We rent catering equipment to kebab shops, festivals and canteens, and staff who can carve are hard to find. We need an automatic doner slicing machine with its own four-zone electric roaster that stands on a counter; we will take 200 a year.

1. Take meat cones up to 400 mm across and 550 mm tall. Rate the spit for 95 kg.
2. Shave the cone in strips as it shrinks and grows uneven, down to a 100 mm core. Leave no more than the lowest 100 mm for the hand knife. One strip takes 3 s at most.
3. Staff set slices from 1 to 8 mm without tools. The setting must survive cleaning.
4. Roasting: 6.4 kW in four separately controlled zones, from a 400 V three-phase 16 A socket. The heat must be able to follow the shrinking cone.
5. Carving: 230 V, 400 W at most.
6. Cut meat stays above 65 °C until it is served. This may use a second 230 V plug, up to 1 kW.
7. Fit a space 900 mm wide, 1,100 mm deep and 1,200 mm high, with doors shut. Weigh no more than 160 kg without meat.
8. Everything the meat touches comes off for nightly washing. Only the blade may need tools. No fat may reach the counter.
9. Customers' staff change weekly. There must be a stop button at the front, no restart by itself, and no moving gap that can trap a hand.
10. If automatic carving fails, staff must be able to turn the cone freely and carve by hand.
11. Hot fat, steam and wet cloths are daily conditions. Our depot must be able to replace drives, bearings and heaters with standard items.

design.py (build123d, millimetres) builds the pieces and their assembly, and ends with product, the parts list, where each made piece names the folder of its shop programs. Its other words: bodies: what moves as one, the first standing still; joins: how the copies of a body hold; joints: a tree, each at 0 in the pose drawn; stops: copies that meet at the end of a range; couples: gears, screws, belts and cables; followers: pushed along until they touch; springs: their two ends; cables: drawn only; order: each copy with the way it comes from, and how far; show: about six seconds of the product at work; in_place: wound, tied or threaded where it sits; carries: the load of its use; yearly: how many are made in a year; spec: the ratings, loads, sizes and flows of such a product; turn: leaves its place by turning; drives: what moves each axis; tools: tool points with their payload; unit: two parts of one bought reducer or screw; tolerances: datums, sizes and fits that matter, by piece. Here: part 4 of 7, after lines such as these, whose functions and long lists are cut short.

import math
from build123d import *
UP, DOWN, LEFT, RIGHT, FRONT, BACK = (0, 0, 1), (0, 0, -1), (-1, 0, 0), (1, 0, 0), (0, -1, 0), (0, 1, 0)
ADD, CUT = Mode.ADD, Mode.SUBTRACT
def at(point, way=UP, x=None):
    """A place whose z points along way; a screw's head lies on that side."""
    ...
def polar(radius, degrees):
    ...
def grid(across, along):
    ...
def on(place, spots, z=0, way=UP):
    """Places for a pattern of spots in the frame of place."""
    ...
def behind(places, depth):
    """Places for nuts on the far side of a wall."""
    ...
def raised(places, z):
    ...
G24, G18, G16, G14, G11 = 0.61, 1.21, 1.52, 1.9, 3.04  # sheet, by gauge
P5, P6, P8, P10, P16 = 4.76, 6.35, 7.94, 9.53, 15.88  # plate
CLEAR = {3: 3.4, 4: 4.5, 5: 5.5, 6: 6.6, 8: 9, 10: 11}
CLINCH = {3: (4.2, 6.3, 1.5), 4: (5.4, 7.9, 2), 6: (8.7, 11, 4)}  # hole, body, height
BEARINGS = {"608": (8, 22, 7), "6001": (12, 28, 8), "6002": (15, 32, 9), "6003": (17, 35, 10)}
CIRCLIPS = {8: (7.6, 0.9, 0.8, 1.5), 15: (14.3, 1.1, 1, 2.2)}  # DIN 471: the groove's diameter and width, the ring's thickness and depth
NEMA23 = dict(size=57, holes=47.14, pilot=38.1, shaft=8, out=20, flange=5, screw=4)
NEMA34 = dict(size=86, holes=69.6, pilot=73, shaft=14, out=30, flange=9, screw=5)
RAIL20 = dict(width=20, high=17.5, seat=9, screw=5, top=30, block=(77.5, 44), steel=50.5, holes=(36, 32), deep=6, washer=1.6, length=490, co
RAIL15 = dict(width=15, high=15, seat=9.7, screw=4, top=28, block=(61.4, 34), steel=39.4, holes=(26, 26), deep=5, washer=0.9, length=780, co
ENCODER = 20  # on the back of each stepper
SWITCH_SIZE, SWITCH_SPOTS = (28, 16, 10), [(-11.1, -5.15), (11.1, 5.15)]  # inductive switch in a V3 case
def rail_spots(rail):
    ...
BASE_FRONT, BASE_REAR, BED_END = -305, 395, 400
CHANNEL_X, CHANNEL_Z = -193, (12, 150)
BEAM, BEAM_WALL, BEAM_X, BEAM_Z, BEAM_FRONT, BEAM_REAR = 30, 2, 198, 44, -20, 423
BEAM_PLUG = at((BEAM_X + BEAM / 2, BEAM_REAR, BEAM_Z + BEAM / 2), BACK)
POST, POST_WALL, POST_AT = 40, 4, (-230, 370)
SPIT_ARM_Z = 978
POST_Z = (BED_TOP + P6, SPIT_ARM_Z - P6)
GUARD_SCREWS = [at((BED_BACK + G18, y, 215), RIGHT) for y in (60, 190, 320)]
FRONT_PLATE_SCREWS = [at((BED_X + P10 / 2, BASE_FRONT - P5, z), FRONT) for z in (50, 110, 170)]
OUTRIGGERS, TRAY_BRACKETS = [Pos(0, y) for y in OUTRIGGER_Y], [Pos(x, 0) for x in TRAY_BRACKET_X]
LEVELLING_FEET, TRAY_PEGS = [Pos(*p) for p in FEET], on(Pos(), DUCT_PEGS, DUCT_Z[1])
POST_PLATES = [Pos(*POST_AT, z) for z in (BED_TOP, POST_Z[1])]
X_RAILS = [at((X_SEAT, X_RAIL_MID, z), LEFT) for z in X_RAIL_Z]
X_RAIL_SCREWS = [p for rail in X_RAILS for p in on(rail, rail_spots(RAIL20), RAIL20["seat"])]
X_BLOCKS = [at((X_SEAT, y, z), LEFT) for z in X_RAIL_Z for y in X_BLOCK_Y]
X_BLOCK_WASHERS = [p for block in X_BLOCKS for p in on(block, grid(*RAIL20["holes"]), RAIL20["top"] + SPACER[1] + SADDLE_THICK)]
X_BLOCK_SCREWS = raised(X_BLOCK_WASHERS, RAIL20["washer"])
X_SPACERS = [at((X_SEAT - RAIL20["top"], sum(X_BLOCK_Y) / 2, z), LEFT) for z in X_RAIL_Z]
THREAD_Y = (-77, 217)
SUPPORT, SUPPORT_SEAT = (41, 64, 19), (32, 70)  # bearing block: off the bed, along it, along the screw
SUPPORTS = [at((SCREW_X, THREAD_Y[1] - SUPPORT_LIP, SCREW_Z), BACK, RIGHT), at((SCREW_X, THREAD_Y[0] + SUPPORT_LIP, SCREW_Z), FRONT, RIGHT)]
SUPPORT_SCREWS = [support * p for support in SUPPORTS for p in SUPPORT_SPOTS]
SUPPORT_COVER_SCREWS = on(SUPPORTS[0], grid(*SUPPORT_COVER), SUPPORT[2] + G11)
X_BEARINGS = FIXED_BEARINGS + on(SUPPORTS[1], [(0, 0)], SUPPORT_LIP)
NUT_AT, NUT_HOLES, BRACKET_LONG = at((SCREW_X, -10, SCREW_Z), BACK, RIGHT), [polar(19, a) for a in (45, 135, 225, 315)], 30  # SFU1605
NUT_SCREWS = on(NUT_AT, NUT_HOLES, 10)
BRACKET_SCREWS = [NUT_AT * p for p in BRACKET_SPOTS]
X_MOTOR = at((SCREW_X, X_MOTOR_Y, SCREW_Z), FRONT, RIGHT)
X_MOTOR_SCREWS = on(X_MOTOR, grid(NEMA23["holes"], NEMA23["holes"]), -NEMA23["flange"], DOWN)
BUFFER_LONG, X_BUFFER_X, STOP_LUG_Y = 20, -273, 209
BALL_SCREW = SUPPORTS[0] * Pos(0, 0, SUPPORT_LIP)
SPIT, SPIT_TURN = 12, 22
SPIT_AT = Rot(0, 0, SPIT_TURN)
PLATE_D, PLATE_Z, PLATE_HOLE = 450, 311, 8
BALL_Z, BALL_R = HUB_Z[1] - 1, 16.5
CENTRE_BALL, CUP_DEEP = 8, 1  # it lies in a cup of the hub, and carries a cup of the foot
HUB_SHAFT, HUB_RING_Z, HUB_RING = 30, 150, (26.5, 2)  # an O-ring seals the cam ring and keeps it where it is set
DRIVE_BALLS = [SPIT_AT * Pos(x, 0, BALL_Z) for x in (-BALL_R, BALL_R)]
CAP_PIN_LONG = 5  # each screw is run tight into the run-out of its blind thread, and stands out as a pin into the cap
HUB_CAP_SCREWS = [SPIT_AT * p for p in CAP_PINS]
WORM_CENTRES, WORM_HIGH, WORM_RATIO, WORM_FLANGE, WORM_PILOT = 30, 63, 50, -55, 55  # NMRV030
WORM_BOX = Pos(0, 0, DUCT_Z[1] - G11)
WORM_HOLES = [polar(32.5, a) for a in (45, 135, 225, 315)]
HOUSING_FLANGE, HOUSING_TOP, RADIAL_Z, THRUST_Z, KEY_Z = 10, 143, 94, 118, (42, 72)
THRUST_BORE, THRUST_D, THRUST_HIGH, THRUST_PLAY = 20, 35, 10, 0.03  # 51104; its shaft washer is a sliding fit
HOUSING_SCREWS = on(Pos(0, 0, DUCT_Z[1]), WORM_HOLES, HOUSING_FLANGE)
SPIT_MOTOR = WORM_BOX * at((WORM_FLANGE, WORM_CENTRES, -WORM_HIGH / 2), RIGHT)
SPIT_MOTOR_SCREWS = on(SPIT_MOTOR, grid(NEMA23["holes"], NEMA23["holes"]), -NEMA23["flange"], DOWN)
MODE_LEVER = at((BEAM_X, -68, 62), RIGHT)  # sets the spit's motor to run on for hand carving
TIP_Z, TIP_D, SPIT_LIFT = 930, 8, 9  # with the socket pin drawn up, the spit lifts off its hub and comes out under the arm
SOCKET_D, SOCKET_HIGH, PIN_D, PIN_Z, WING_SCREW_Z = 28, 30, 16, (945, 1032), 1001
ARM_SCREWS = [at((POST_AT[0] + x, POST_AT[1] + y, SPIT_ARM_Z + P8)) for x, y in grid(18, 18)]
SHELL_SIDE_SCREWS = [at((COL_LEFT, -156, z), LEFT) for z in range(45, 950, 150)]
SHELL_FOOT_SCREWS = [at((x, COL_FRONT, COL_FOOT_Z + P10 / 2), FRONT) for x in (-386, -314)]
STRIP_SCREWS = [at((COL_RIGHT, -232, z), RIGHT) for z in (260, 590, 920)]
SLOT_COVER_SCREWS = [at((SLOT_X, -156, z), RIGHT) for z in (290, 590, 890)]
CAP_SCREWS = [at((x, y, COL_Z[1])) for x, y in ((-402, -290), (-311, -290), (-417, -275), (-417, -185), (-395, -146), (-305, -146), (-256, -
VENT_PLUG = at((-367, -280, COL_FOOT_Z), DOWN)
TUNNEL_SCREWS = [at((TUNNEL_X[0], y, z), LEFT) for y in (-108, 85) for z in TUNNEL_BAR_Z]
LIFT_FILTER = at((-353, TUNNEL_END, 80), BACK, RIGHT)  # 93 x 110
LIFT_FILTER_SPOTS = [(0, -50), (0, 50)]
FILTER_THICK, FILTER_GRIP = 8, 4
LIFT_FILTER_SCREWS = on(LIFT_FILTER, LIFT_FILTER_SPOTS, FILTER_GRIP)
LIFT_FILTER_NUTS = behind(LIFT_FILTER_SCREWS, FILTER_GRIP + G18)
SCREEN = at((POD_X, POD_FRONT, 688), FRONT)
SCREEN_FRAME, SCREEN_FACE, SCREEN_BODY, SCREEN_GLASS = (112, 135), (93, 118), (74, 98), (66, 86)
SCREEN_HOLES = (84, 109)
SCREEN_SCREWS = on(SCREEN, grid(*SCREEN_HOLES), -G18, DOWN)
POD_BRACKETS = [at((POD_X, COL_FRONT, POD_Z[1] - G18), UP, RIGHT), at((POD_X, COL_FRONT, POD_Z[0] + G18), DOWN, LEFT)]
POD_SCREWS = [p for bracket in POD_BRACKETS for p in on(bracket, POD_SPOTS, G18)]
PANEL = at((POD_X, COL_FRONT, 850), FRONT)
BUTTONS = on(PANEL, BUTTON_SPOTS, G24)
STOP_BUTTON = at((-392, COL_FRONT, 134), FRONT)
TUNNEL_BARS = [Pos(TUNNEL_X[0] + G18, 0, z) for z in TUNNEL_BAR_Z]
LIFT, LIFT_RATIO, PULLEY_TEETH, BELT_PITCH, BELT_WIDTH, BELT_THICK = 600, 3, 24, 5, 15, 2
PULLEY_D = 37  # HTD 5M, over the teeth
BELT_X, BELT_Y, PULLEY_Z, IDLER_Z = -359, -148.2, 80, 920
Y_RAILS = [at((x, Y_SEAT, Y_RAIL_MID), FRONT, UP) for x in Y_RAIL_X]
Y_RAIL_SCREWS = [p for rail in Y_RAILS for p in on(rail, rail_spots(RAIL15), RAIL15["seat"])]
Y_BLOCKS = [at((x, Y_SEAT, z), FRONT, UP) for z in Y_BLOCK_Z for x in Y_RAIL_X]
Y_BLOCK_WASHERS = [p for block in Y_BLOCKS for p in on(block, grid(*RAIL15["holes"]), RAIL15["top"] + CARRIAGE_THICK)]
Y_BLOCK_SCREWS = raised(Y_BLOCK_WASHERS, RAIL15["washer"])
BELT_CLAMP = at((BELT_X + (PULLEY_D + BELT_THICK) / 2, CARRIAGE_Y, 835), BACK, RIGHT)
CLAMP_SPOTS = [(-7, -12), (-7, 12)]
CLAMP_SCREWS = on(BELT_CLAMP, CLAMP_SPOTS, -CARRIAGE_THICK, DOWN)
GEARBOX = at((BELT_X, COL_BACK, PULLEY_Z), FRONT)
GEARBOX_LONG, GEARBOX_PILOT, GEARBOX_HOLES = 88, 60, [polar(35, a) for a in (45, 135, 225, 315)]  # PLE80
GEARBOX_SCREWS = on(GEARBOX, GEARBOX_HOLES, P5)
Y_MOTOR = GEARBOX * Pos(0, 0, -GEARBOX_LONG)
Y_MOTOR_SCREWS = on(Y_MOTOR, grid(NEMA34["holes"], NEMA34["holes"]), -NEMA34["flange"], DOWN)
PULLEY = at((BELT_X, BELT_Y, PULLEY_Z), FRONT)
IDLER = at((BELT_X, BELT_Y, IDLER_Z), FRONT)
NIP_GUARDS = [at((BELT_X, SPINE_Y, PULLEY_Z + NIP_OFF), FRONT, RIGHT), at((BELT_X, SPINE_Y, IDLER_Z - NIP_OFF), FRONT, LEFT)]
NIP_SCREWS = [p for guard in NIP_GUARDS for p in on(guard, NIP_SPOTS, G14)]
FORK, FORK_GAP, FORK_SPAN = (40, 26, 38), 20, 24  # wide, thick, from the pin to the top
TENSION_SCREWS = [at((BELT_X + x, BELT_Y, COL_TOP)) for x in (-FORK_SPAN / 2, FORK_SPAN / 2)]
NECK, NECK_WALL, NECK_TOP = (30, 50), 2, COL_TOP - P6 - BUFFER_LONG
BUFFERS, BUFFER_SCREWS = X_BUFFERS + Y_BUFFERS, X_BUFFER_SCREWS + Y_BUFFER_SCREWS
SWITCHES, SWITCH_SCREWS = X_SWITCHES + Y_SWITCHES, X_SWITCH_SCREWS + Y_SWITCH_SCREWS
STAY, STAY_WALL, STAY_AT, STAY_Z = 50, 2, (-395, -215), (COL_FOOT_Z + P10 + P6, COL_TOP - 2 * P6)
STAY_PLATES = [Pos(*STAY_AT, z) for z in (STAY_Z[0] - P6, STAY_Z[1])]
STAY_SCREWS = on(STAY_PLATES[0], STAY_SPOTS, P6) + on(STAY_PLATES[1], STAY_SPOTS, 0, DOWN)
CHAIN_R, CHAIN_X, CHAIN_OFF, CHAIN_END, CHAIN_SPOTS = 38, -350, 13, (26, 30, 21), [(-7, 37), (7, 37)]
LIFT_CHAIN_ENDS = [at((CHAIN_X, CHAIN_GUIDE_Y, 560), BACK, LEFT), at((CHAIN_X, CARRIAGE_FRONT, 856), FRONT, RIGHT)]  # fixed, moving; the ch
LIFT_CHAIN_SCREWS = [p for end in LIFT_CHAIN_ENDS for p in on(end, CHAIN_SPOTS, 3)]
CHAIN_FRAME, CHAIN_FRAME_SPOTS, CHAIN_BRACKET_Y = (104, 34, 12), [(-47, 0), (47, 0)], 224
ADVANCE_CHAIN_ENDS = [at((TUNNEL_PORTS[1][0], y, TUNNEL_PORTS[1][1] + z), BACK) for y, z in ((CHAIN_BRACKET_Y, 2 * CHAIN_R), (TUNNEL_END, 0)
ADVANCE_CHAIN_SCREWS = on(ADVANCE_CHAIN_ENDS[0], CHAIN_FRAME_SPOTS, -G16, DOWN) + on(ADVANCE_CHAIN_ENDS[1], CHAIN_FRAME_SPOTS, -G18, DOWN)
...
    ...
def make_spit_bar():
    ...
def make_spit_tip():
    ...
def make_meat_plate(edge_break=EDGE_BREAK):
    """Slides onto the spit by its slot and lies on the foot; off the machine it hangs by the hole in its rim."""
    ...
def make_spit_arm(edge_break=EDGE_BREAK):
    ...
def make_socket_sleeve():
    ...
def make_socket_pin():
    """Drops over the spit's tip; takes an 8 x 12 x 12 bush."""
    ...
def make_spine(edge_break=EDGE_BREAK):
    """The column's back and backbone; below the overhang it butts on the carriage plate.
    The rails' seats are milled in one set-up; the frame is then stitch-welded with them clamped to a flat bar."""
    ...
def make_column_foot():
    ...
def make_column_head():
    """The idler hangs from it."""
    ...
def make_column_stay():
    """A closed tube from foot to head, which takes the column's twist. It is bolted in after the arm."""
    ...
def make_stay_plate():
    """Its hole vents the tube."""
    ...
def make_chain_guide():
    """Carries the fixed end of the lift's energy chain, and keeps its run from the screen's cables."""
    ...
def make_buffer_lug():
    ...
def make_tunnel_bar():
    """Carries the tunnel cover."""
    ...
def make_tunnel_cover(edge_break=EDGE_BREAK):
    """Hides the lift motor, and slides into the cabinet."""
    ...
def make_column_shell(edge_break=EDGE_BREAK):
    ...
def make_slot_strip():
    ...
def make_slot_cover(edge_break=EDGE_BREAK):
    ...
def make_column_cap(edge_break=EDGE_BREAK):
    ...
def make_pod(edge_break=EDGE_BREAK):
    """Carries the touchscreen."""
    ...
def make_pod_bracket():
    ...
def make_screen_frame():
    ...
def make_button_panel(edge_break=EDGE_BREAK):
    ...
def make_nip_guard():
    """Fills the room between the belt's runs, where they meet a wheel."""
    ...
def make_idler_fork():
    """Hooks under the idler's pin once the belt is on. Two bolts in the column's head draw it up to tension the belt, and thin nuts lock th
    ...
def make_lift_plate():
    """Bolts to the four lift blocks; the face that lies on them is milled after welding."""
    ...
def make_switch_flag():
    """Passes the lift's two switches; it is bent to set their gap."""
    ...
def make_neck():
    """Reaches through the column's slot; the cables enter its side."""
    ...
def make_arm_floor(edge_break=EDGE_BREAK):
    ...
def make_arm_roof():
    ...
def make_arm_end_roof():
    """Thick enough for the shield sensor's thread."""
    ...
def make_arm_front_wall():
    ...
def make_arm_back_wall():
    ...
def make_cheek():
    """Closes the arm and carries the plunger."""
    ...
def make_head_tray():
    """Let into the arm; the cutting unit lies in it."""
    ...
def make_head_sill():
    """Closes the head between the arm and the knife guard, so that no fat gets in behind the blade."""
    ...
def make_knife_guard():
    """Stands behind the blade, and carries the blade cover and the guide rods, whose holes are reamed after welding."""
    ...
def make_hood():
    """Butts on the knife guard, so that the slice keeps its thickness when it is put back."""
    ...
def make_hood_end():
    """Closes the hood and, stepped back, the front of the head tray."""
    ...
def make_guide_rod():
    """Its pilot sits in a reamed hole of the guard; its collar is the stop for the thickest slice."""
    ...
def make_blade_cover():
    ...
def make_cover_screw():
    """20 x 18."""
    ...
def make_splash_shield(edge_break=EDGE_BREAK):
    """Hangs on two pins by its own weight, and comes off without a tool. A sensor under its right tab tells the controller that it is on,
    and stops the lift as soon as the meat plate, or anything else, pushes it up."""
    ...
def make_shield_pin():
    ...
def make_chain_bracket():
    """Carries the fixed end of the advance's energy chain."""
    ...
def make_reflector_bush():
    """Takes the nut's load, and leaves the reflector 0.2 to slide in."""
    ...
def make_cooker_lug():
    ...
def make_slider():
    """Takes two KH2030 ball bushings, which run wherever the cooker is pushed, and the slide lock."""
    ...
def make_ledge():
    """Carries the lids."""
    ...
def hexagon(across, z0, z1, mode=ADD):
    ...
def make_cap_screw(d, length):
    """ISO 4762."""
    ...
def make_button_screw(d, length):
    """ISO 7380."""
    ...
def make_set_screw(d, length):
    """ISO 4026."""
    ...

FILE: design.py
def make_shoulder_screw():
    """ISO 7379, with an M6 thread."""
    d, long = SHOULDER
    with BuildPart() as screw:
        turned([(0, -long - 11), (5, -long - 11), (6, -long - 10.5), (6, -long), (d - 0.02, -long), (d - 0.02, 0), (13, 0), (13, 5), (12, 5.5), (0, 5.5)])
        hexagon(4, 2.2, 5.5, CUT)
    return screw.part


def make_nut(d, across, high):
    with BuildPart() as nut:
        hexagon(across, 0, high)
        turned([(d, 0), (across, 0), (across * 1.16, across * 0.06), (across * 1.16, high - across * 0.06), (across, high), (d, high)], Mode.INTERSECT)
    return nut.part


def make_ring(inner, outer, high):
    """A washer, bush or seal."""
    with BuildPart() as ring:
        turned(rect(inner, outer, 0, high))
    return ring.part


def make_pin(d, length):
    """A dowel, stud or magnet."""
    with BuildPart() as pin:
        turned([(0, 0), (0.85 * d, 0), (d, 0.075 * d), (d, length - 0.075 * d), (0.85 * d, length), (0, length)])
    return pin.part


def make_neck_pin(length):
    """A spring's loop lies in its neck."""
    neck = length - 2
    with BuildPart() as pin:
        add(make_pin(SPRING_PIN, length))
        turned(rect(PIN_NECK, 4, neck - 0.5, neck + 0.5), CUT)
    return pin.part


def make_stud(d, length):
    with BuildPart() as stud:
        turned([(0, 0), (d, 0), (d, length - 0.5), (d - 1, length), (0, length)])
    return stud.part


def make_clinch_nut(d):
    shank, body, high = CLINCH[d]
    with BuildPart() as nut:
        turned([(d, -0.9), (shank, -0.9), (shank, 0), (body, 0), (body, high), (d, high)])
    return nut.part


def make_inner_ring(name):
    bore, outside, wide = BEARINGS[name]
    return make_ring(bore, bore + 0.32 * (outside - bore), wide)


def make_outer_ring(name):
    bore, outside, wide = BEARINGS[name]
    with BuildPart() as ring:
        inside = bore + 0.32 * (outside - bore) + 0.2
        turned([(inside, 0), (outside - 0.6, 0), (outside, 0.3), (outside, wide - 0.3), (outside - 0.6, wide), (inside, wide)])
    return ring.part


def make_circlip(d):
    """DIN 471, with its gap and lugs toward y; it lies under z = 0."""
    groove, _, thick, deep = CIRCLIPS[d]
    with BuildPart() as clip:
        rounds(AXIS, groove + 2 * deep, -thick, 0)
        rounds([polar(groove / 2 + 0.9 * deep, 90 + side * 22) for side in (-1, 1)], 1.8 * deep, -thick, 0)
        rounds(AXIS, groove, -thick, 0, CUT)
        block(-0.5, 0.5, 0, d, -thick, 0, CUT)
    return clip.part


def make_ball(d):
    with BuildPart() as ball:
        Sphere(d / 2)
    return ball.part


def make_o_ring(bore, cord):
    with BuildPart() as ring:
        Torus((bore + cord) / 2, cord / 2)
    return ring.part


def make_key():
    """DIN 6885 A, 5 x 5."""
    with BuildPart() as key:
        along_x(rect(-2.5, 2.5, *KEY_Z, 2.5), 4, 9)
    return key.part


# ================================================================ bought: guides and drives
def rail_section(rail, play=0):
    w, h = rail["width"] / 2 + play, rail["high"] + play
    half = [(w, -play), (w, 0.4 * h), (w - 2, 0.5 * h), (w - 2, 0.65 * h), (w, 0.75 * h), (w, h)]
    return half + [(-y, z) for y, z in half[::-1]]


def make_rail(rail):
    with BuildPart() as bar:
        along_x(rail_section(rail), -rail["length"] / 2, rail["length"] / 2)
        rounds(rail_spots(rail), CLEAR[rail["screw"]], 0, rail["seat"], CUT)
        rounds(rail_spots(rail), 1.9 * rail["screw"], rail["seat"], rail["high"], CUT)
    return bar.part


def make_rail_block(rail):
    """A steel body between two plastic end caps."""
    long, wide = rail["block"]
    with BuildPart() as carriage:
        along_x(rect(-wide / 2, wide / 2, 4.5, rail["top"]), -rail["steel"] / 2, rail["steel"] / 2)
        along_x(rect(0.5 - wide / 2, wide / 2 - 0.5, 4.5, rail["top"] - 0.5), -long / 2, long / 2)
        along_x(rail_section(rail, 0.04), -long / 2, long / 2, CUT)
        tapped(on(Pos(), grid(*rail["holes"]), rail["top"]), rail["screw"], rail["deep"])
    return carriage.part


def make_slide_rod(length):
    with BuildPart() as rod:
        turned([(0, 0), (ROD_D - 1, 0), (ROD_D, 0.5), (ROD_D, length - 0.5), (ROD_D - 1, length), (0, length)])
        tapped([at((0, 0, 0), DOWN), at((0, 0, length))], 6, 14)
    return rod.part

def make_ball_screw():
    """16 x 5, with its ends turned for 6001 bearings; z = 0 at the fixed bearings."""
    long = THREAD_Y[1] - THREAD_Y[0]
    with BuildPart() as screw:
        turned([(0, -long - 11), (12, -long - 11), (12, -long), (16, -long), (16, 0), (12, 0), (12, 31), (10, 31), (10, 48), (0, 48)])
    return screw.part


def make_ball_nut():
    with BuildPart() as nut:
        turned([(16.1, -32), (28, -32), (28, 0), (48, 0), (48, 10), (16.1, 10)])
        block(-20, 20, -30, 30, -32, 10, Mode.INTERSECT)
        rounds(NUT_HOLES, CLEAR[5], 0, 10, CUT)
    return nut.part


def make_lock_nut():
    with BuildPart() as nut:
        rounds(AXIS, 16, 0, 5)
        hexagon(17, 5, 12)
        rounds(AXIS, 12, 0, 12, CUT)
    return nut.part


def make_coupling():
    """Two clamp hubs; the disc that slides between them takes up the offset of the welded motor plate."""
    with BuildPart() as coupling:
        turned([(10, 0), (25, 0), (25, 10), (22, 10), (22, 20), (25, 20), (25, 30), (8, 30), (8, 15), (10, 15)])
    return coupling.part


def make_jaw_coupling():
    """Two clamp hubs and the spider between them."""
    with BuildPart() as coupling:
        turned([(8, 0), (20, 0), (20, 8), (19, 8), (19, 17), (20, 17), (20, 25), (8, 25)])
    return coupling.part


def make_motor_case(nema, long, back=0):
    """The front face is at z = 0; back is the length of its encoder and brake."""
    size, screw = nema["size"], nema["screw"]
    with BuildPart() as case:
        along_z(centred(size, size, 4), -long, 0)
        for x, y in grid(size, size):
            reach = (size - nema["holes"]) / 2 + screw + 0.5
            along_z(rect(x - reach, x + reach, y - reach, y + reach, screw), -long, -nema["flange"], CUT)
        rounds(AXIS, nema["pilot"], 0, 1.6)
        if back:
            rounds(AXIS, size - 16, -long - back, -long)
        rounds(grid(nema["holes"], nema["holes"]), CLEAR[screw], -nema["flange"], 0, CUT)
        rounds(AXIS, 0.6 * size + 0.6, 9.7 - long, -9.7, CUT)
        rounds(AXIS, nema["shaft"] + 0.06, 3 - long, 1.6, CUT)
    return case.part


def make_motor_rotor(nema, long):
    with BuildPart() as rotor:
        rounds(AXIS, nema["shaft"], 4 - long, nema["out"])
        rounds(AXIS, 0.6 * nema["size"], 10 - long, -10)
        block(-10, 10, -10, 0.5 - nema["shaft"] / 2, 3, nema["out"], CUT)
    return rotor.part


def shaft_socket(nema, z0):
    """The bore that takes a motor's flatted shaft, from z0 up."""
    with BuildSketch(Plane.XY.offset(z0)) as bore:
        Circle(nema["shaft"] / 2)
        with Locations((0, -nema["shaft"] / 2)):
            Rectangle(nema["shaft"], 1, mode=CUT)
    extrude(bore.sketch, amount=nema["out"] + 0.5, mode=CUT)


def make_planetary_case():
    """PLE80; the output face is at z = 0."""
    size = NEMA34["size"]
    with BuildPart() as case:
        rounds(AXIS, 80, -GEARBOX_LONG, 0)
        along_z(centred(size, size, 4), -GEARBOX_LONG, 22 - GEARBOX_LONG)
        rounds(AXIS, GEARBOX_PILOT, 0, 3)
        turned([(0, 3), (20.06, 3), (20.06, -25), (51, -25), (51, -50), (30.06, -50), (30.06, 2 - GEARBOX_LONG), (73.1, 2 - GEARBOX_LONG), (73.1, -GEARBOX_LONG), (0, -GEARBOX_LONG)], CUT)
        holes(GEARBOX_HOLES, 6, 10)
        rounds(grid(NEMA34["holes"], NEMA34["holes"]), 5, -GEARBOX_LONG, 14 - GEARBOX_LONG, CUT)
    return case.part


def make_planetary_input():
    with BuildPart() as sun:
        turned([(0, 4 - GEARBOX_LONG), (30, 4 - GEARBOX_LONG), (30, -49.8), (40, -49.8), (40, -45), (0, -45)])
        shaft_socket(NEMA34, -GEARBOX_LONG)
    return sun.part


def make_planetary_output():
    with BuildPart() as carrier:
        turned([(0, -44.5), (50, -44.5), (50, -25.2), (20, -25.2), (20, 39), (18, 40), (0, 40)])
        block(-3, 3, 6.5, 12.5, 9, 37)
    return carrier.part


def flanged_wheel():
    turned([(0, -9.5), (44, -9.5), (44, -8.3), (PULLEY_D, -8.3), (PULLEY_D, 8.3), (44, 8.3), (44, 9.5), (0, 9.5)])


def make_pulley():
    with BuildPart() as pulley:
        flanged_wheel()
        rounds(AXIS, 32, 9.5, 19)
        rounds(AXIS, 20, -9.5, 19, CUT)
        block(-3, 3, 0, 12.8, -9.5, 19, CUT)
        holes([at((16, 0, 14), RIGHT)], 4, 8)
    return pulley.part


def make_idler_wheel():
    with BuildPart() as wheel:
        flanged_wheel()
        rounds(AXIS, 12.06, -9.5, 9.5, CUT)
        rounds(AXIS, 16.1, -5.1, 5.1, CUT)
    return wheel.part


def make_idler_hub():
    half = FORK_GAP / 2 - 0.1
    with BuildPart() as hub:
        turned([(8, -half), (12, -half), (12, -5), (16, -5), (16, 5), (12, 5), (12, half), (8, half)])
    return hub.part


def make_belt():
    with BuildPart() as belt:
        for r, mode in ((PULLEY_D / 2 + BELT_THICK, ADD), (PULLEY_D / 2, CUT)):
            along_z(rect(-r, r, -r, IDLER_Z - PULLEY_Z + r, r), -BELT_WIDTH / 2, BELT_WIDTH / 2, mode)
    return belt.part


def make_belt_clamp():
    """Grips eight teeth."""
    with BuildPart() as clamp:
        block(-13, 5.5, -21, 21, 0, 23)
        block(-BELT_THICK / 2, BELT_THICK / 2, -21, 21, 6, 23, CUT)
        rounds(CLAMP_SPOTS, 4, 0, 9, CUT)
    return clamp.part


WORM_AXIS = at((0, WORM_CENTRES, -WORM_HIGH / 2), RIGHT)


def make_worm_case():
    """NMRV030 with a NEMA 23 flange; the mounting face is at z = 0."""
    with BuildPart() as case:
        along_z([(-40, -40, 12), (40, -40, 12), (40, 56, 4), (-40, 56, 4)], -WORM_HIGH, 0)
        prism(WORM_AXIS, centred(NEMA23["size"], NEMA23["size"], 4), WORM_FLANGE, -40)
        rounds(AXIS, WORM_PILOT, 0, 5)
        rounds(AXIS, 25.06, -WORM_HIGH, 5, CUT)
        rounds(AXIS, 47, -WORM_HIGH / 2 - 10.2, -WORM_HIGH / 2 + 10.2, CUT)
        rounds([WORM_AXIS], 16.06, WORM_FLANGE, 34, CUT)
        rounds([WORM_AXIS], 38.2, WORM_FLANGE, WORM_FLANGE + 2, CUT)
        holes(WORM_HOLES, 6, 11)
        rounds(on(WORM_AXIS, grid(NEMA23["holes"], NEMA23["holes"])), 4, WORM_FLANGE, WORM_FLANGE + 10, CUT)
    return case.part


def make_worm():
    with BuildPart() as worm:
        rounds(AXIS, 16, 3, 33 - WORM_FLANGE)
        shaft_socket(NEMA23, 0)
    return worm.part


def make_worm_wheel():
    with BuildPart() as wheel:
        rounds(AXIS, 25, -WORM_HIGH, 0)
        rounds(AXIS, 2 * WORM_CENTRES - 16.4, -WORM_HIGH / 2 - 10, -WORM_HIGH / 2 + 10)
        rounds(AXIS, 14, -WORM_HIGH, 0, CUT)
        block(0, 9.3, -2.5, 2.5, -WORM_HIGH, 0, CUT)
    return wheel.part


def make_buffer():
    with BuildPart() as buffer:
        turned([(4, 0), (15, 0), (15, BUFFER_LONG - 2), (12, BUFFER_LONG), (0, BUFFER_LONG), (0, 10), (4, 10)])
    return buffer.part


def make_grommet(wall_thick, d=GROMMET_D):
    low, bore = -wall_thick, d - 4
    with BuildPart() as grommet:
        turned([(bore, 1.5), (d + 4, 1.5), (d + 4, 0), (d, 0), (d, low), (d + 2, low), (d - 1, low - 1.5), (bore, low - 1.5)])
    return grommet.part


def make_lift_chain_end():
    """The chain leaves toward -y; the cables are tied to the tongue."""
    wide, long, high = CHAIN_END
    with BuildPart() as end:
        block(-wide / 2, wide / 2, 0, long, 0, high)
        block(-wide / 2, wide / 2, long, long + 14, 0, 3)
        block(-9, 9, 0, long, CHAIN_OFF - 5, CHAIN_OFF + 5, CUT)
        rounds(CHAIN_SPOTS, CLEAR[3], 0, 3, CUT)
    return end.part


def make_advance_chain_end():
    wide, high, long = CHAIN_FRAME
    with BuildPart() as end:
        along_z(centred(wide, high, 3), 0, long)
        along_z(centred(wide - 20, high - 8, 2), 0, long, CUT)
        rounds(CHAIN_FRAME_SPOTS, 3, 0, long, CUT)
    return end.part


def make_levelling_foot():
    with BuildPart() as foot:
        turned([(0, 0), (44, 0), (44, 4), (20, 20), (10, 22), (10, 84), (0, 84)])
    return foot.part


def make_vent_plug():
    with BuildPart() as plug:
        turned([(0, -8), (10, -8), (10, 0), (20, 0), (20, 11), (16, 14), (0, 14)])
    return plug.part


def make_tube_plug():
    inside = BEAM - 2 * BEAM_WALL
    with BuildPart() as plug:
        along_z(centred(BEAM, BEAM, 2 * BEAM_WALL), 0, 3)
        along_z(centred(inside, inside, BEAM_WALL), -11, 0)
        along_z(centred(inside - 4, inside - 4, 1), -11, 0, CUT)
    return plug.part


def make_wing_screw():
    with BuildPart() as screw:
        turned([(0, 0), (6, 0), (6, 24), (11, 24), (11, 32), (0, 32)])
        along_y([(-6, 25), (6, 25), (20, 32, 3), (20, 42, 4), (0, 32), (-20, 42, 4), (-20, 32, 3)], -1.5, 1.5)
    return screw.part


def make_ball_knob():
    """DIN 319."""
    with BuildPart() as knob:
        with Locations((0, 0, 8)):
            Sphere(10)
        block(-10, 10, -10, 10, -3, 0, CUT)
        rounds(AXIS, 5, 0, 10, CUT)
    return knob.part


def make_handle():
    half = HANDLE_SPAN / 2
    with BuildPart() as handle:
        along_y([(-half - 11, 0), (-half - 5, 50, 20), (half + 5, 50, 20), (half + 11, 0), (half - 11, 0), (half - 15, 34, 8), (15 - half, 34, 8), (11 - half, 0)], -11, 11)
        fillet([e for face in handle.faces().filter_by(Axis.Y) for e in face.edges() if e.center().Z > 1], 3)
        rounds([(-half, 0), (half, 0)], CLEAR[6], 0, 6, CUT)
        rounds([(-half, 0), (half, 0)], 11, 6, 52, CUT)
    return handle.part


def make_hinge_half(which):
    """The pin stands on z."""
    side = 1 if which == "frame" else -1
    with BuildPart() as half:
        block(side * 5.5, side * (20 if side > 0 else 15), -HINGE_OFF, 3 - HINGE_OFF, -22, 22)
        along_z([(0, 0), (side * 1, -HINGE_OFF), (side * 6, -HINGE_OFF), (side * 6, 3 - HINGE_OFF)], *sorted((side * -22, side * -0.05)))
        rounds(AXIS, 10, side * -22, side * -0.05)
        if side > 0:
            rounds(AXIS, 5, -1, 18)
        else:
            rounds(AXIS, 5.06, 0, 19, CUT)
        holes([at((x, 3 - HINGE_OFF, z), BACK) for x, z in HINGE_SPOTS[which]], CLEAR[4], 3)
    return half.part


def make_lock_body():
    with BuildPart() as body:
        turned([(14.06, 4), (25, 4), (28, 0), (20, 0), (20, -18), (14.06, -18)])
    return body.part


def make_lock_barrel():
    with BuildPart() as barrel:
        turned([(0, 4), (14, 4), (14, -18.1), (17, -18.1), (17, -LOCK_DEEP), (0, -LOCK_DEEP)])
        along_z(centred(8, 8), -LOCK_DEEP - 3, -LOCK_DEEP)
        rounds(AXIS, 5, -LOCK_DEEP - 3, 8 - LOCK_DEEP, CUT)
        block(-1, 1, -5, 5, 1, 4, CUT)
    return barrel.part


def make_lock_cam():
    with BuildPart() as cam:
        along_z(rect(-9, 52, -9, 9, 5), -LOCK_DEEP - 3, -LOCK_DEEP)
        along_z(centred(8, 8), -LOCK_DEEP - 3, -LOCK_DEEP, CUT)
    return cam.part


def make_meat():
    """A cone of stacked slices, part cooked."""
    sides = [(76, 0), (82, 25), (88, 100), (97, 200), (105, 300), (112, 400), (112, 450), (102, 495), (78, 530), (38, 548)]
    layers = []
    for (r0, z0), (r1, z1) in zip(sides, sides[1:]):
        count = max(round((z1 - z0) / 14), 1)
        layers += [(2 * (r0 + (r1 - r0) * k / count) + 3.5 * math.sin(2.4 * (len(layers) + k)), z0 + (z1 - z0) * k / count) for k in range(count)]
    with BuildPart() as meat:
        turned([(0, 0), *layers, (2 * sides[-1][0], sides[-1][1]), (0, sides[-1][1] + 3)])
        along_z(centred(SPIT, SPIT), 0, 560, CUT)
    return meat.part


# ================================================================ bought: electrics
def make_limit_switch():
    """It senses through its narrow side, toward +y."""
    long, wide, high = SWITCH_SIZE
    with BuildPart() as switch:
        along_z(centred(long, wide, 1.5), 0, high)
        rounds(SWITCH_SPOTS, 3.2, 0, high, CUT)
    return switch.part


def make_shield_sensor():
    with BuildPart() as sensor:
        rounds(AXIS, 8, -20, 0)
        hexagon(11, 0, 1.2)
    return sensor.part


def make_angle_sensor():
    with BuildPart() as sensor:
        turned([(0, 6), (21.3, 6), (21.9, 5.7), (21.9, 0), (CARTRIDGE_D - 1, 0), (CARTRIDGE_D - 1, -8), (0, -8)])
    return sensor.part


def make_fan(size, thick, span, hole):
    with BuildPart() as fan:
        along_z(centred(size, size, 3), 0, thick)
        turned(rect(0.42 * size, size - 3, 0, thick), CUT)
        for k in range(7):
            along_z([polar(0.2 * size, 360 * k / 7), polar(0.5 * size - 1, 360 * k / 7 + 10), polar(0.5 * size - 1, 360 * k / 7 + 32), polar(0.2 * size, 360 * k / 7 + 30)], 0.4 * thick, 0.6 * thick)
        rounds(grid(span, span), hole, 0, thick, CUT)
    return fan.part


def make_filter(wide, high, spots):
    """A frame with its mat; it is screwed on from outside."""
    with BuildPart() as cassette:
        along_z(centred(wide, high, 4), 0, FILTER_THICK)
        along_z(centred(wide - 20, high - 13, 2), 0, 1, CUT)
        rounds(spots, CLEAR[3], 0, FILTER_GRIP, CUT)
        rounds(spots, 6.5, FILTER_GRIP, FILTER_THICK, CUT)
    return cassette.part


def make_door_filter():
    with BuildPart() as cassette:
        along_z(centred(120, 115), 0, VENT_DEEP - G18)
        along_z(centred(14, 2 * VENT_SPOTS[1][1] + 14, 7), 0, VENT_DEEP - G18)
        rounds(VENT_SPOTS, CLEAR[4], 0, VENT_DEEP, CUT)
    return cassette.part


def make_slab(wide, high, thick, spots=(), hole=0):
    with BuildPart() as slab:
        along_z(centred(wide, high), 0, thick)
        if spots:
            rounds(spots, hole, 0, thick, CUT)
    return slab.part


def make_screen():
    with BuildPart() as screen:
        along_z(centred(*SCREEN_FACE, 1), 0, 6)
        along_z(centred(*SCREEN_BODY, 2), -28, 0)
        along_z(centred(*SCREEN_GLASS), 5, 6, CUT)
        rounds(grid(*SCREEN_HOLES), 3, 0, 5, CUT)
    return screen.part


def make_push_button():
    with BuildPart() as button:
        turned([(0, 6), (9, 6), (12, 4.5), (12, 2.5), (16, 2), (17, 0), (12, 0), (12, -12), (10, -12), (10, -20), (0, -20)])
    return button.part


def make_stop_head():
    with BuildPart() as head:
        turned([(0, 38), (22, 37, 30), (41, 32, 3), (41, 22, 2), (28, 20), (28, 0), (22, 0), (22, -14), (0, -14)])
    return head.part


def make_stop_contacts():
    with BuildPart() as contacts:
        block(-15, 15, -20, 20, -42, 0)
        rounds(AXIS, 22, -13, 0, CUT)
    return contacts.part


def make_stop_plate():
    with BuildPart() as plate:
        along_z(rect(-21, 21, -23, 25, 3), 0, 1)
        rounds(AXIS, 22.3, 0, 1, CUT)
    return plate.part


def make_selector(lever):
    """A two-way switch with an M16 bush."""
    with BuildPart() as switch:
        turned([(0, 8), (19, 8), (22, 0), (16, 0), (16, -14), (14, -14), (14, -32), (0, -32)])
        along_z(rect(-3, 3, -9, lever, 2), 8, 17)
    return switch.part


def make_inlet(bush, flange, pins):
    """A round panel plug with a threaded bush and keyed pins."""
    body = bush - 3
    with BuildPart() as inlet:
        turned([(0, 3), (body, 3), (body, 12), (flange - 6, 12), (flange, 4), (flange, 0), (bush, 0), (bush, -14), (body, -14), (body, -24), (0, -24)])
        rounds([polar(body / 4, 90 + 360 * k / pins) for k in range(pins)], bush / 8, 3, 10)
    return inlet.part


def make_driver():
    with BuildPart() as driver:
        block(-59, 59, -17, 17, 0, 2)
        block(-49, 49, -17, 17, 2, 66)
        block(-42, 42, -6, 6, 66, 76)
        rounds([(-55, 0), (55, 0)], CLEAR[4], 0, 2, CUT)
    return driver.part


def make_supply():
    long, wide, high = SUPPLY_SIZE
    with BuildPart() as supply:
        along_z(centred(long, wide), 0, high)
        block(-long / 2, 18 - long / 2, -45, 45, 16, high, CUT)
        rounds(grid(*SUPPLY_HOLES), 4, 0, 4, CUT)
    return supply.part


def make_din_rail():
    """EN 60715, 35 x 7.5."""
    half = [(13.5, 0), (13.5, 6.5), (17.5, 6.5), (17.5, 7.5), (12.5, 7.5), (12.5, 1)]
    with BuildPart() as rail:
        along_x(half + [(-y, z) for y, z in half[::-1]], -90, 90)
        rounds([(-70, 0), (70, 0)], CLEAR[4], 0, 1, CUT)
    return rail.part


def make_din_device(wide, high, deep):
    with BuildPart() as device:
        along_x([(-high / 2, 3), (high / 2, 3), (high / 2, 0.7 * deep), (0.27 * high, 0.7 * deep), (0.27 * high, deep), (-0.27 * high, deep), (-0.27 * high, 0.7 * deep), (-high / 2, 0.7 * deep)], -wide / 2, wide / 2)
        block(-wide / 2, wide / 2, -17.5, 17.5, 6.5, 7.5, CUT)
        block(-wide / 2, wide / 2, -15, 15, 3, 6.5, CUT)
    return device.part


def make_mains_filter():
    with BuildPart() as case:
        along_z(centred(44, 50, 3), 0, 32)
        rounds(grid(*FILTER_HOLES), 4, 0, 7, CUT)
    return case.part


def make_regulator_case():
    """The panel's inner face is at z = 0."""
    with BuildPart() as case:
        along_z(centred(44, 44, 4), -40, 0)
        rounds(REGULATOR_SPOTS, 4, -7, 0, CUT)
        rounds(AXIS, 6.06, -21, 0, CUT)
        rounds(AXIS, 16.1, -15.1, -9.9, CUT)
    return case.part


def make_regulator_shaft():
    with BuildPart() as shaft:
        turned([(0, -20), (6, -20), (6, -15), (16, -15), (16, -10), (6, -10), (6, 17), (0, 17)])
        block(-3, 3, 1.6, 3, 4, 17, CUT)
    return shaft.part


def make_dial_knob(d):
    """For a 6 mm shaft with a flat; z as on the regulator."""
    with BuildPart() as knob:
        turned([(0, 5), (38, 5), (38, 2.3), (d, 2.3), (d, 9, 1.5), (d - 8, 14, 2), (0, 14)])
        along_y([(4 - d / 2, 13), (d / 2 - 4, 13), (d / 2 - 6, 25, 4), (6 - d / 2, 25, 4)], -5, 5)
        with BuildSketch(Plane.XY.offset(5)) as bore:
            Circle(3)
            with Locations((0, 3.6)):
                Rectangle(8, 4, mode=CUT)
        extrude(bore.sketch, amount=12, mode=CUT)
    return knob.part


def tube(corners, d, radius):
    """A round bar through corners, bent to radius."""
    with BuildLine() as path:
        FilletPolyline(*corners, radius=radius)
    with BuildSketch(Plane(corners[0], z_dir=Vector(corners[1]) - Vector(corners[0]))) as section:
        Circle(d / 2)
    sweep(section.sketch, path.line, transition=Transition.TRANSFORMED)


def make_element():
    """A sheathed element of six runs; both ends turn back through the reflector."""
    back, low = REFLECTOR_Y - ELEMENT_Y, -(RUNS - 1) * RUN_PITCH
    loops = [(x, 0, -(k + step) * RUN_PITCH) for k in range(RUNS - 1) for x in [(-ELEMENT_HALF + 2, ELEMENT_HALF - 7)[k % 2]] for step in (0, 1)]
    with BuildPart() as element:
        tube([(ELEMENT_HALF, back + 12, 0), (ELEMENT_HALF, 0, 0), *loops, (ELEMENT_HALF, 0, low), (ELEMENT_HALF, back + 12, low)], ELEMENT_D, 11)
        rounds(ELEMENT_ENDS, 21, -G18 - 3, -G18)
        rounds(ELEMENT_ENDS, 4, 11, 30)
    return element.part


def make_bath_element():
    with BuildPart() as element:
        tube([(-30, 0, -2), (-30, 0, -205), (30, 0, -205), (30, 0, -2)], 8, 28)
        rounds(BATH_ENDS, 15, -4, 0)
        rounds(BATH_ENDS, 10, 0, 10)
        rounds(BATH_ENDS, 4, 10, 22)
    return element.part


def make_bulb():
    """The thermostat's bulb in its gland."""
    with BuildPart() as bulb:
        turned([(0, -48), (4, -48), (6, -47), (6, -8), (10, -8), (10, 0), (0, 0)])
        hexagon(14, 0, 6)
    return bulb.part


def make_tap_body():
    """A plug cock; z runs along the flow."""
    plug = TAP.inverse() * TAP_PLUG
    with BuildPart() as body:
        rounds(AXIS, 10, -7, 0)
        hexagon(14, 0, 22)
        rounds(AXIS, 10, 22, 30)
        rounds([plug], 12, -7, 9)
        rounds(AXIS, 5.5, -7, 30, CUT)
        rounds([plug], 9.04, -5, 9, CUT)
    return body.part


def make_tap_plug():
    """Shut as it stands; a quarter turn opens it."""
    with BuildPart() as plug:
        rounds(AXIS, 9, -5, 10)
        along_z(rect(-3, 3, -12, 5, 2.5), 10, 14)
        rounds([at((0, 0, 0), BACK)], 5.5, -5, 5, CUT)
    return plug.part


def make_terminal_block():
    with BuildPart() as terminals:
        block(-39, 39, -12, 12, 0, 3)
        block(-28, 28, -12, 12, 3, 22)
        rounds([(-34, 0), (34, 0)], CLEAR[4], 0, 3, CUT)
    return terminals.part


def make_cut_out():
    with BuildPart() as switch:
        along_z(centred(38, 30, 4), 0, 24)
        rounds(REGULATOR_SPOTS, 3, 0, 7, CUT)
    return switch.part


# ================================================================ assembly
if __name__ == "__main__":
    outrigger_shape = make_outrigger()
    left_rod_bracket_shape = make_left_rod_bracket()
    foot_boss_shape = make_foot_boss()
    tray_peg_shape = make_tray_peg()
    bath_peg_shape = make_bath_peg()
    tray_bracket_shape = make_tray_bracket()
    post_plate_shape = make_post_plate()
    levelling_foot_shape = make_levelling_foot()
    foot_nut_shape = make_nut(10, 16, 8.4)
    button_m4x12 = make_button_screw(4, 12)
    button_m4x8 = make_button_screw(4, 8)
    advance_rail_shape = make_rail(RAIL20)
    cap_m5x16 = make_cap_screw(5, 16)
    advance_block_shape = make_rail_block(RAIL20)
    block_spacer_shape = make_block_spacer()
    advance_block_washer_shape = make_ring(5.1, 8.8, RAIL20["washer"])
    cap_m5x30 = make_cap_screw(5, 30)
    bearing_block_shape = make_bearing_block()
    cap_m4x10 = make_cap_screw(4, 10)
    screw_bearing_outer_shape = make_outer_ring("6001")
    screw_bearing_inner_shape = make_inner_ring("6001")
    cap_m5x20 = make_cap_screw(5, 20)
    buffer_shape = make_buffer()
    limit_switch_shape = make_limit_switch()
    cap_m3x14 = make_cap_screw(3, 14)
    cap_m4x12 = make_cap_screw(4, 12)
    cap_m6x20 = make_cap_screw(6, 20)
    hub_cap_screw_shape = make_set_screw(4, CAP_PIN_LONG)
    drive_ball_shape = make_ball(10)
    button_m6x16 = make_button_screw(6, 16)
    tunnel_bar_shape = make_tunnel_bar()
    stay_plate_shape = make_stay_plate()
    lift_chain_end_shape = make_lift_chain_end()
    advance_chain_end_shape = make_advance_chain_end()
    button_m3x8 = make_button_screw(3, 8)
    button_m3x6 = make_button_screw(3, 6)
    button_m4x6 = make_button_screw(4, 6)
    strip_nut_shape = make_clinch_nut(4)
    pod_bracket_shape = make_pod_bracket()
    button_m3x5 = make_button_screw(3, 5)
    button_shape = make_push_button()
    thin_nut_shape = make_nut(12, 18, 6)
    lift_rail_shape = make_rail(RAIL15)
    cap_m4x14 = make_cap_screw(4, 14)
    lift_block_shape = make_rail_block(RAIL15)
    lift_block_washer_shape = make_ring(4.1, 7.6, RAIL15["washer"])
    button_m6x12 = make_button_screw(6, 12)
    tension_nut_shape = make_nut(5, 8, 2.5)
    nip_guard_shape = make_nip_guard()
    cover_pin_shape = make_pin(4, 6)
    shield_pin_shape = make_shield_pin()
    cap_m3x12 = make_cap_screw(3, 12)
    cover_screw_shape = make_cover_screw()
    guide_rod_shape = make_guide_rod()
    guide_bush_shape = make_ring(GUIDE_D + 0.04, *GUIDE_BUSH)
    washer_m4 = make_ring(4.3, 9, 0.8)
    button_m4x10 = make_button_screw(4, 10)
    knife_bearing_outer_shape = make_outer_ring("6002")
    knife_bearing_inner_shape = make_inner_ring("6002")
    clinch_m6_shape = make_clinch_nut(6)
    clinch_m3_shape = make_clinch_nut(3)
    button_m3x10 = make_button_screw(3, 10)
    feeler_bearing_outer_shape = make_outer_ring("608")
    feeler_bearing_inner_shape = make_inner_ring("608")
    button_m5x10 = make_button_screw(5, 10)
    standoff_shape = make_ring(3, 4.2, STANDOFF)
    driver_shape = make_driver()
    contactor_shape = make_din_device(17.5, 84, 66)
    button_m4x5 = make_button_screw(4, 5)
    inlet_nut_shape = make_nut(25, 30, 5)
    earth_stud_shape = make_stud(5, 16)
    earth_nut_shape = make_nut(5, 8, 4.7)
    frame_leaf_shape = make_hinge_half("frame")
    door_leaf_shape = make_hinge_half("door")
    button_m4x16 = make_button_screw(4, 16)
    lock_body_shape = make_lock_body()
    lock_barrel_shape = make_lock_barrel()
    lock_cam_shape = make_lock_cam()
    button_m5x8 = make_button_screw(5, 8)
    lock_nut_shape = make_nut(20, 24, 5)
    selector_nut_shape = make_nut(16, 24, 8)
    cooker_lug_shape = make_cooker_lug()
    reflector_stud_shape = make_stud(4, 10)
    reflector_bush_shape = make_reflector_bush()
    reflector_nut_shape = make_nut(4, 7, 3.2)
    element_shape = make_element()
    insulation_washer_shape = make_ring(*INSULATION_WASHER)
    button_m4x30 = make_button_screw(4, 30)
    regulator_shape = make_regulator_case()
    regulator_shaft_shape = make_regulator_shaft()
    zone_knob_shape = make_dial_knob(KNOB_D)
    wing_stud_shape = make_stud(5, 12)
    wing_pin_shape = make_pin(5, 12)
    wing_stop_pin_shape = make_pin(STOP_D, 6)
    wing_washer_shape = make_ring(5.3, 10, 0.5)
    wing_nut_shape = make_nut(5, 8, 5.1)
    button_m6x6 = make_button_screw(6, 6)
    slider_shape = make_slider()
    slider_bush_shape = make_ring(ROD_D + 0.04, *BALL_BUSH)
    button_m5x12 = make_button_screw(5, 12)
    pivot_washer_shape = make_ring(9, 28, 3)
    cap_m8x12 = make_cap_screw(8, 12)
    grommet_shape = make_grommet(G18)
    arm_grommet_shape = make_grommet(NECK_WALL)
    spine_grommet_shape = make_grommet(P5, SPINE_GROMMET_D)
    ledge_shape = make_ledge()
    cap_m6x12 = make_cap_screw(6, 12)
    bath_nut_shape = make_nut(10, 16, 5)
    assembly = Compound(children=[
        Location() * make_bed(),  # Bed-1
        Location() * make_sole(),  # Sole-1
        *[place * outrigger_shape for place in OUTRIGGERS],  # Outrigger
        Location() * make_bed_channel(),  # Bed channel-1
        Location() * make_drive_duct(),  # Drive duct-1
        Location() * make_duct_end(),  # Duct end-1
        at((BEAM_X + BEAM / 2, BEAM_FRONT, BEAM_Z + BEAM / 2), BACK) * make_side_beam(),  # Side beam-1
        BEAM_PLUG * make_tube_plug(),  # Beam plug-1
        at((CHANNEL_X, BASE_REAR - BEAM / 2, BEAM_Z + BEAM / 2), RIGHT, FRONT) * make_rear_beam(),  # Rear beam-1
        Location() * make_front_rod_bracket(),  # Front rod bracket-1
        Location() * make_rear_rod_bracket(),  # Rear rod bracket-1
        *[place * left_rod_bracket_shape for place in LEFT_ROD_BRACKETS],  # Left rod bracket
        *[place * foot_boss_shape for place in raised(LEVELLING_FEET, BEAM_Z)],  # Foot boss
        *[place * tray_peg_shape for place in TRAY_PEGS],  # Tray peg
        *[place * bath_peg_shape for place in BATH_PEGS],  # Bath peg
        *[place * tray_bracket_shape for place in TRAY_BRACKETS],  # Tray bracket
        Location() * make_stop_lug(),  # Stop lug-1
        X_MOTOR * make_motor_plate(),  # Motor plate-1
        Pos(*POST_AT, POST_Z[0]) * make_post(),  # Post-1
        *[place * post_plate_shape for place in POST_PLATES],  # Post plate
        *[place * levelling_foot_shape for place in LEVELLING_FEET],  # Levelling foot
        *[place * foot_nut_shape for place in behind(raised(LEVELLING_FEET, BEAM_Z), 0)],  # Foot nut
        Location() * make_front_plate(),  # Front plate-1
        *[place * button_m4x12 for place in FRONT_PLATE_SCREWS],  # Front plate screw
        Location() * make_rail_guard(),  # Rail guard-1
        *[place * button_m4x8 for place in GUARD_SCREWS],  # Guard screw
        *[place * advance_rail_shape for place in X_RAILS],  # Advance rail
        *[place * cap_m5x16 for place in X_RAIL_SCREWS],  # Advance rail screw
        *[place * advance_block_shape for place in X_BLOCKS],  # Advance block
        *[place * block_spacer_shape for place in X_SPACERS],  # Block spacer
        *[place * advance_block_washer_shape for place in X_BLOCK_WASHERS],  # Advance block washer
        *[place * cap_m5x30 for place in X_BLOCK_SCREWS],  # Advance block screw
        *[place * bearing_block_shape for place in SUPPORTS],  # Bearing block
        *[place * cap_m5x30 for place in SUPPORT_SCREWS],  # Bearing block screw
        SUPPORTS[0] * Pos(0, 0, SUPPORT[2]) * make_bearing_cover(),  # Bearing cover-1
        *[place * cap_m4x10 for place in SUPPORT_COVER_SCREWS],  # Bearing cover screw
        *[place * screw_bearing_outer_shape for place in X_BEARINGS],  # Screw bearing outer
        *[place * screw_bearing_inner_shape for place in X_BEARINGS],  # Screw bearing inner
        BALL_SCREW * make_ball_screw(),  # Ball screw-1
        NUT_AT * make_ball_nut(),  # Ball nut-1
        BALL_SCREW * Pos(0, 0, 16) * make_lock_nut(),  # Shaft lock nut-1
        NUT_AT * make_nut_bracket(),  # Nut bracket-1
        *[place * cap_m5x20 for place in NUT_SCREWS],  # Ball nut screw
        *[place * cap_m5x20 for place in BRACKET_SCREWS],  # Nut bracket screw
        BALL_SCREW * Pos(0, 0, 35) * make_coupling(),  # Coupling-1
        X_MOTOR * make_motor_case(NEMA23, 76, ENCODER),  # Advance motor-1
        X_MOTOR * make_motor_rotor(NEMA23, 76),  # Advance rotor-1
        *[place * cap_m4x10 for place in X_MOTOR_SCREWS],  # Advance motor screw
        *[place * buffer_shape for place in BUFFERS],  # Buffer
        *[place * button_m4x12 for place in BUFFER_SCREWS],  # Buffer screw
        *[place * limit_switch_shape for place in SWITCHES],  # Limit switch
        *[place * cap_m3x14 for place in SWITCH_SCREWS],  # Switch screw
        WORM_BOX * make_worm_case(),  # Worm case-1
        SPIT_MOTOR * make_worm(),  # Worm-1
        WORM_BOX * SPIT_AT * make_worm_wheel(),  # Worm wheel-1
        SPIT_MOTOR * make_motor_case(NEMA23, 56, ENCODER),  # Spit motor-1
        SPIT_MOTOR * make_motor_rotor(NEMA23, 56),  # Spit rotor-1
        *[place * cap_m4x12 for place in SPIT_MOTOR_SCREWS],  # Spit motor screw
        Location() * make_spit_housing(),  # Spit housing-1
        *[place * cap_m6x20 for place in HOUSING_SCREWS],  # Housing screw
        Pos(0, 0, RADIAL_Z) * make_outer_ring("6003"),  # Spit bearing outer-1
        Pos(0, 0, RADIAL_Z) * make_inner_ring("6003"),  # Spit bearing inner-1
        Pos(0, 0, THRUST_Z) * make_ring(THRUST_BORE + 1, THRUST_D, 6),  # Thrust seat-1
        Pos(0, 0, THRUST_Z + 6) * make_ring(THRUST_BORE, THRUST_D, THRUST_HIGH - 6),  # Thrust washer-1
        Pos(0, 0, HOUSING_TOP - 7) * make_ring(30, 42, 7),  # Spit seal-1
        SPIT_AT * make_drive_hub(),  # Drive hub-1
        SPIT_AT * make_hub_cap(),  # Hub cap-1

        SPIT_AT * make_cam_ring(),  # Cam ring-1
        Pos(0, 0, HUB_RING_Z) * make_o_ring(*HUB_RING),  # Hub ring-1
        *[place * hub_cap_screw_shape for place in HUB_CAP_SCREWS],  # Hub cap screw
        SPIT_AT * make_key(),  # Key-1
        *[place * drive_ball_shape for place in DRIVE_BALLS],  # Drive ball
        Pos(0, 0, BALL_Z) * make_ball(CENTRE_BALL),  # Centre ball-1
        SPIT_AT * make_spit_foot(),  # Spit foot-1
        SPIT_AT * make_spit_bar(),  # Spit bar-1
        Pos(0, 0, TIP_Z) * make_spit_tip(),  # Spit tip-1
        SPIT_AT * Pos(0, 0, PLATE_Z) * make_meat_plate(),  # Meat plate-1
        SPIT_AT * Pos(0, 0, PLATE_Z + P5) * make_meat(),  # Meat-1
        Location() * make_spit_arm(),  # Spit arm-1
        *[place * button_m6x16 for place in ARM_SCREWS],  # Spit arm screw
        Pos(0, 0, SPIT_ARM_Z + P8) * make_socket_sleeve(),  # Socket sleeve-1
        Pos(0, 0, PIN_Z[0]) * make_socket_pin(),  # Socket pin-1
        Pos(0, 0, PIN_Z[0]) * make_ring(8, 12, 12),  # Tip bush-1
        at(((PIN_D - 0.1) / 2, 0, WING_SCREW_Z), RIGHT) * make_wing_screw(),  # Wing screw-1
        MODE_LEVER * make_selector(26),  # Mode lever-1
        Location() * make_carriage_plate(),  # Carriage plate-1
        Location() * make_spine(),  # Spine-1
        Location() * make_column_foot(),  # Column foot-1
        Location() * make_column_head(),  # Column head-1
        Location() * make_buffer_lug(),  # Buffer lug-1
        Pos(*STAY_AT, STAY_Z[0]) * make_column_stay(),  # Column stay-1
        *[place * stay_plate_shape for place in STAY_PLATES],  # Stay plate
        *[place * cap_m6x12 for place in STAY_SCREWS],  # Stay screw
        Location() * make_chain_guide(),  # Chain guide-1
        *[place * lift_chain_end_shape for place in LIFT_CHAIN_ENDS],  # Lift chain end
        *[place * button_m3x6 for place in LIFT_CHAIN_SCREWS],  # Lift chain screw
        Location() * make_chain_bracket(),  # Chain bracket-1
        *[place * advance_chain_end_shape for place in ADVANCE_CHAIN_ENDS],  # Advance chain end
        *[place * button_m3x8 for place in ADVANCE_CHAIN_SCREWS],  # Advance chain screw
        *[place * tunnel_bar_shape for place in TUNNEL_BARS],  # Tunnel bar
        Location() * make_tunnel_cover(),  # Tunnel cover-1
        *[place * button_m4x8 for place in TUNNEL_SCREWS],  # Tunnel screw
        LIFT_FILTER * make_filter(93, 110, LIFT_FILTER_SPOTS),  # Lift filter-1
        *[place * button_m3x8 for place in LIFT_FILTER_SCREWS],  # Lift filter screw
        *[place * clinch_m3_shape for place in LIFT_FILTER_NUTS],  # Lift filter nut
        Location() * make_column_shell(),  # Column shell-1
        *[place * button_m4x8 for place in SHELL_SIDE_SCREWS + SHELL_FOOT_SCREWS],  # Shell screw
        Location() * make_slot_strip(),  # Slot strip-1
        *[place * button_m4x6 for place in STRIP_SCREWS],  # Strip screw
        *[place * strip_nut_shape for place in behind(STRIP_SCREWS, G18 + G14)],  # Strip nut
        Location() * make_slot_cover(),  # Slot cover-1
        *[place * button_m4x6 for place in SLOT_COVER_SCREWS],  # Slot cover screw
        Location() * make_column_cap(),  # Column cap-1
        *[place * button_m4x8 for place in CAP_SCREWS],  # Column cap screw
        VENT_PLUG * make_vent_plug(),  # Vent plug-1
        Location() * make_pod(),  # Pod-1
        *[place * pod_bracket_shape for place in POD_BRACKETS],  # Pod bracket
        *[place * button_m4x6 for place in POD_SCREWS],  # Pod screw
        *[place * strip_nut_shape for place in behind(POD_SCREWS, G18 + G14)],  # Pod nut
        SCREEN * make_screen_frame(),  # Screen frame-1
        SCREEN * make_screen(),  # Touchscreen-1
        *[place * button_m3x5 for place in SCREEN_SCREWS],  # Screen screw
        PANEL * make_button_panel(),  # Button panel-1
        BUTTONS[0] * button_shape,  # Red button-1
        BUTTONS[1] * button_shape,  # Yellow button-1
        BUTTONS[2] * button_shape,  # Green button-1
        BUTTONS[3] * button_shape,  # Amber button-1
        *[place * button_shape for place in BUTTONS[4:]],  # Orange button
        *[place * thin_nut_shape for place in behind(BUTTONS, G24 + G18)],  # Button nut
        STOP_BUTTON * make_stop_plate(),  # Stop plate-1
        STOP_BUTTON * Pos(0, 0, 1) * make_stop_head(),  # Stop button-1
        STOP_BUTTON * Pos(0, 0, -G18) * make_stop_contacts(),  # Stop contacts-1
        *[place * lift_rail_shape for place in Y_RAILS],  # Lift rail
        *[place * cap_m4x14 for place in Y_RAIL_SCREWS],  # Lift rail screw
        *[place * lift_block_shape for place in Y_BLOCKS],  # Lift block
        *[place * lift_block_washer_shape for place in Y_BLOCK_WASHERS],  # Lift block washer
        *[place * cap_m4x12 for place in Y_BLOCK_SCREWS],  # Lift block screw
        GEARBOX * make_planetary_case(),  # Planetary case-1
        GEARBOX * make_planetary_input(),  # Planetary input-1
        GEARBOX * make_planetary_output(),  # Planetary output-1
        *[place * button_m6x12 for place in GEARBOX_SCREWS],  # Gearbox screw
        Y_MOTOR * make_motor_case(NEMA34, 80, 42 + ENCODER),  # Lift motor-1
        Y_MOTOR * make_motor_rotor(NEMA34, 80),  # Lift rotor-1
        *[place * cap_m5x20 for place in Y_MOTOR_SCREWS],  # Lift motor screw
        PULLEY * make_pulley(),  # Pulley-1
        PULLEY * at((16, 0, 14), RIGHT) * make_set_screw(4, 6),  # Pulley set screw-1
        IDLER * make_idler_wheel(),  # Idler wheel-1
        IDLER * make_idler_hub(),  # Idler hub-1
        IDLER * make_idler_fork(),  # Idler fork-1
        IDLER * Pos(0, 0, -FORK[1] / 2) * make_pin(8, FORK[1]),  # Idler pin-1
        *[place * cap_m5x20 for place in TENSION_SCREWS],  # Tension screw
        *[place * tension_nut_shape for place in behind(TENSION_SCREWS, P6)],  # Tension nut
        PULLEY * make_belt(),  # Belt-1
        *[place * nip_guard_shape for place in NIP_GUARDS],  # Nip guard
        *[place * button_m4x6 for place in NIP_SCREWS],  # Nip guard screw
        BELT_CLAMP * make_belt_clamp(),  # Belt clamp-1
        *[place * cap_m4x14 for place in CLAMP_SCREWS],  # Belt clamp screw
        Location() * make_lift_plate(),  # Lift plate-1
        Location() * make_switch_flag(),  # Switch flag-1
        at((NECK_AT[0], ARM_NECK_Y, NECK_AT[1]), BACK) * make_neck(),  # Neck-1
        Location() * make_arm_floor(),  # Arm floor-1
        Location() * make_arm_roof(),  # Arm roof-1
        Location() * make_arm_end_roof(),  # Arm end roof-1
        Location() * make_arm_front_wall(),  # Arm front wall-1
        Location() * make_arm_back_wall(),  # Arm back wall-1
        Location() * make_cheek(),  # Cheek-1
        Location() * make_head_tray(),  # Head tray-1
        Location() * make_head_sill(),  # Head sill-1
        HEAD * make_knife_guard(),  # Knife guard-1
        *[place * cover_pin_shape for place in COVER_PINS],  # Cover pin
        HEAD_FAN * Pos(0, 0, G14) * make_fan(40, 10, 32, CLEAR[3]),  # Head fan-1
        HEAD_FILTER * make_filter(60, 52, HEAD_FILTER_SPOTS),  # Head filter-1
        *[place * button_m3x8 for place in HEAD_FILTER_SCREWS],  # Head filter screw
        *[place * clinch_m3_shape for place in HEAD_FILTER_NUTS],  # Head filter nut
        *[place * cap_m3x12 for place in HEAD_FAN_SCREWS],  # Head fan screw
        HEAD * make_hood(),  # Hood-1
        Location() * make_hood_end(),  # Hood end-1
        *[place * button_m4x6 for place in HOOD_SCREWS],  # Hood screw
        *[place * strip_nut_shape for place in behind(HOOD_SCREWS, G16 + HOOD_PLAY + G14)],  # Hood nut
        HEAD * make_blade_cover(),  # Blade cover-1
        *[place * cover_screw_shape for place in COVER_SCREWS],  # Cover screw
        Location() * make_splash_shield(),  # Splash shield-1
        *[place * shield_pin_shape for place in SHIELD_PINS],  # Shield pin
        SHIELD_SENSOR * make_shield_sensor(),  # Shield sensor-1
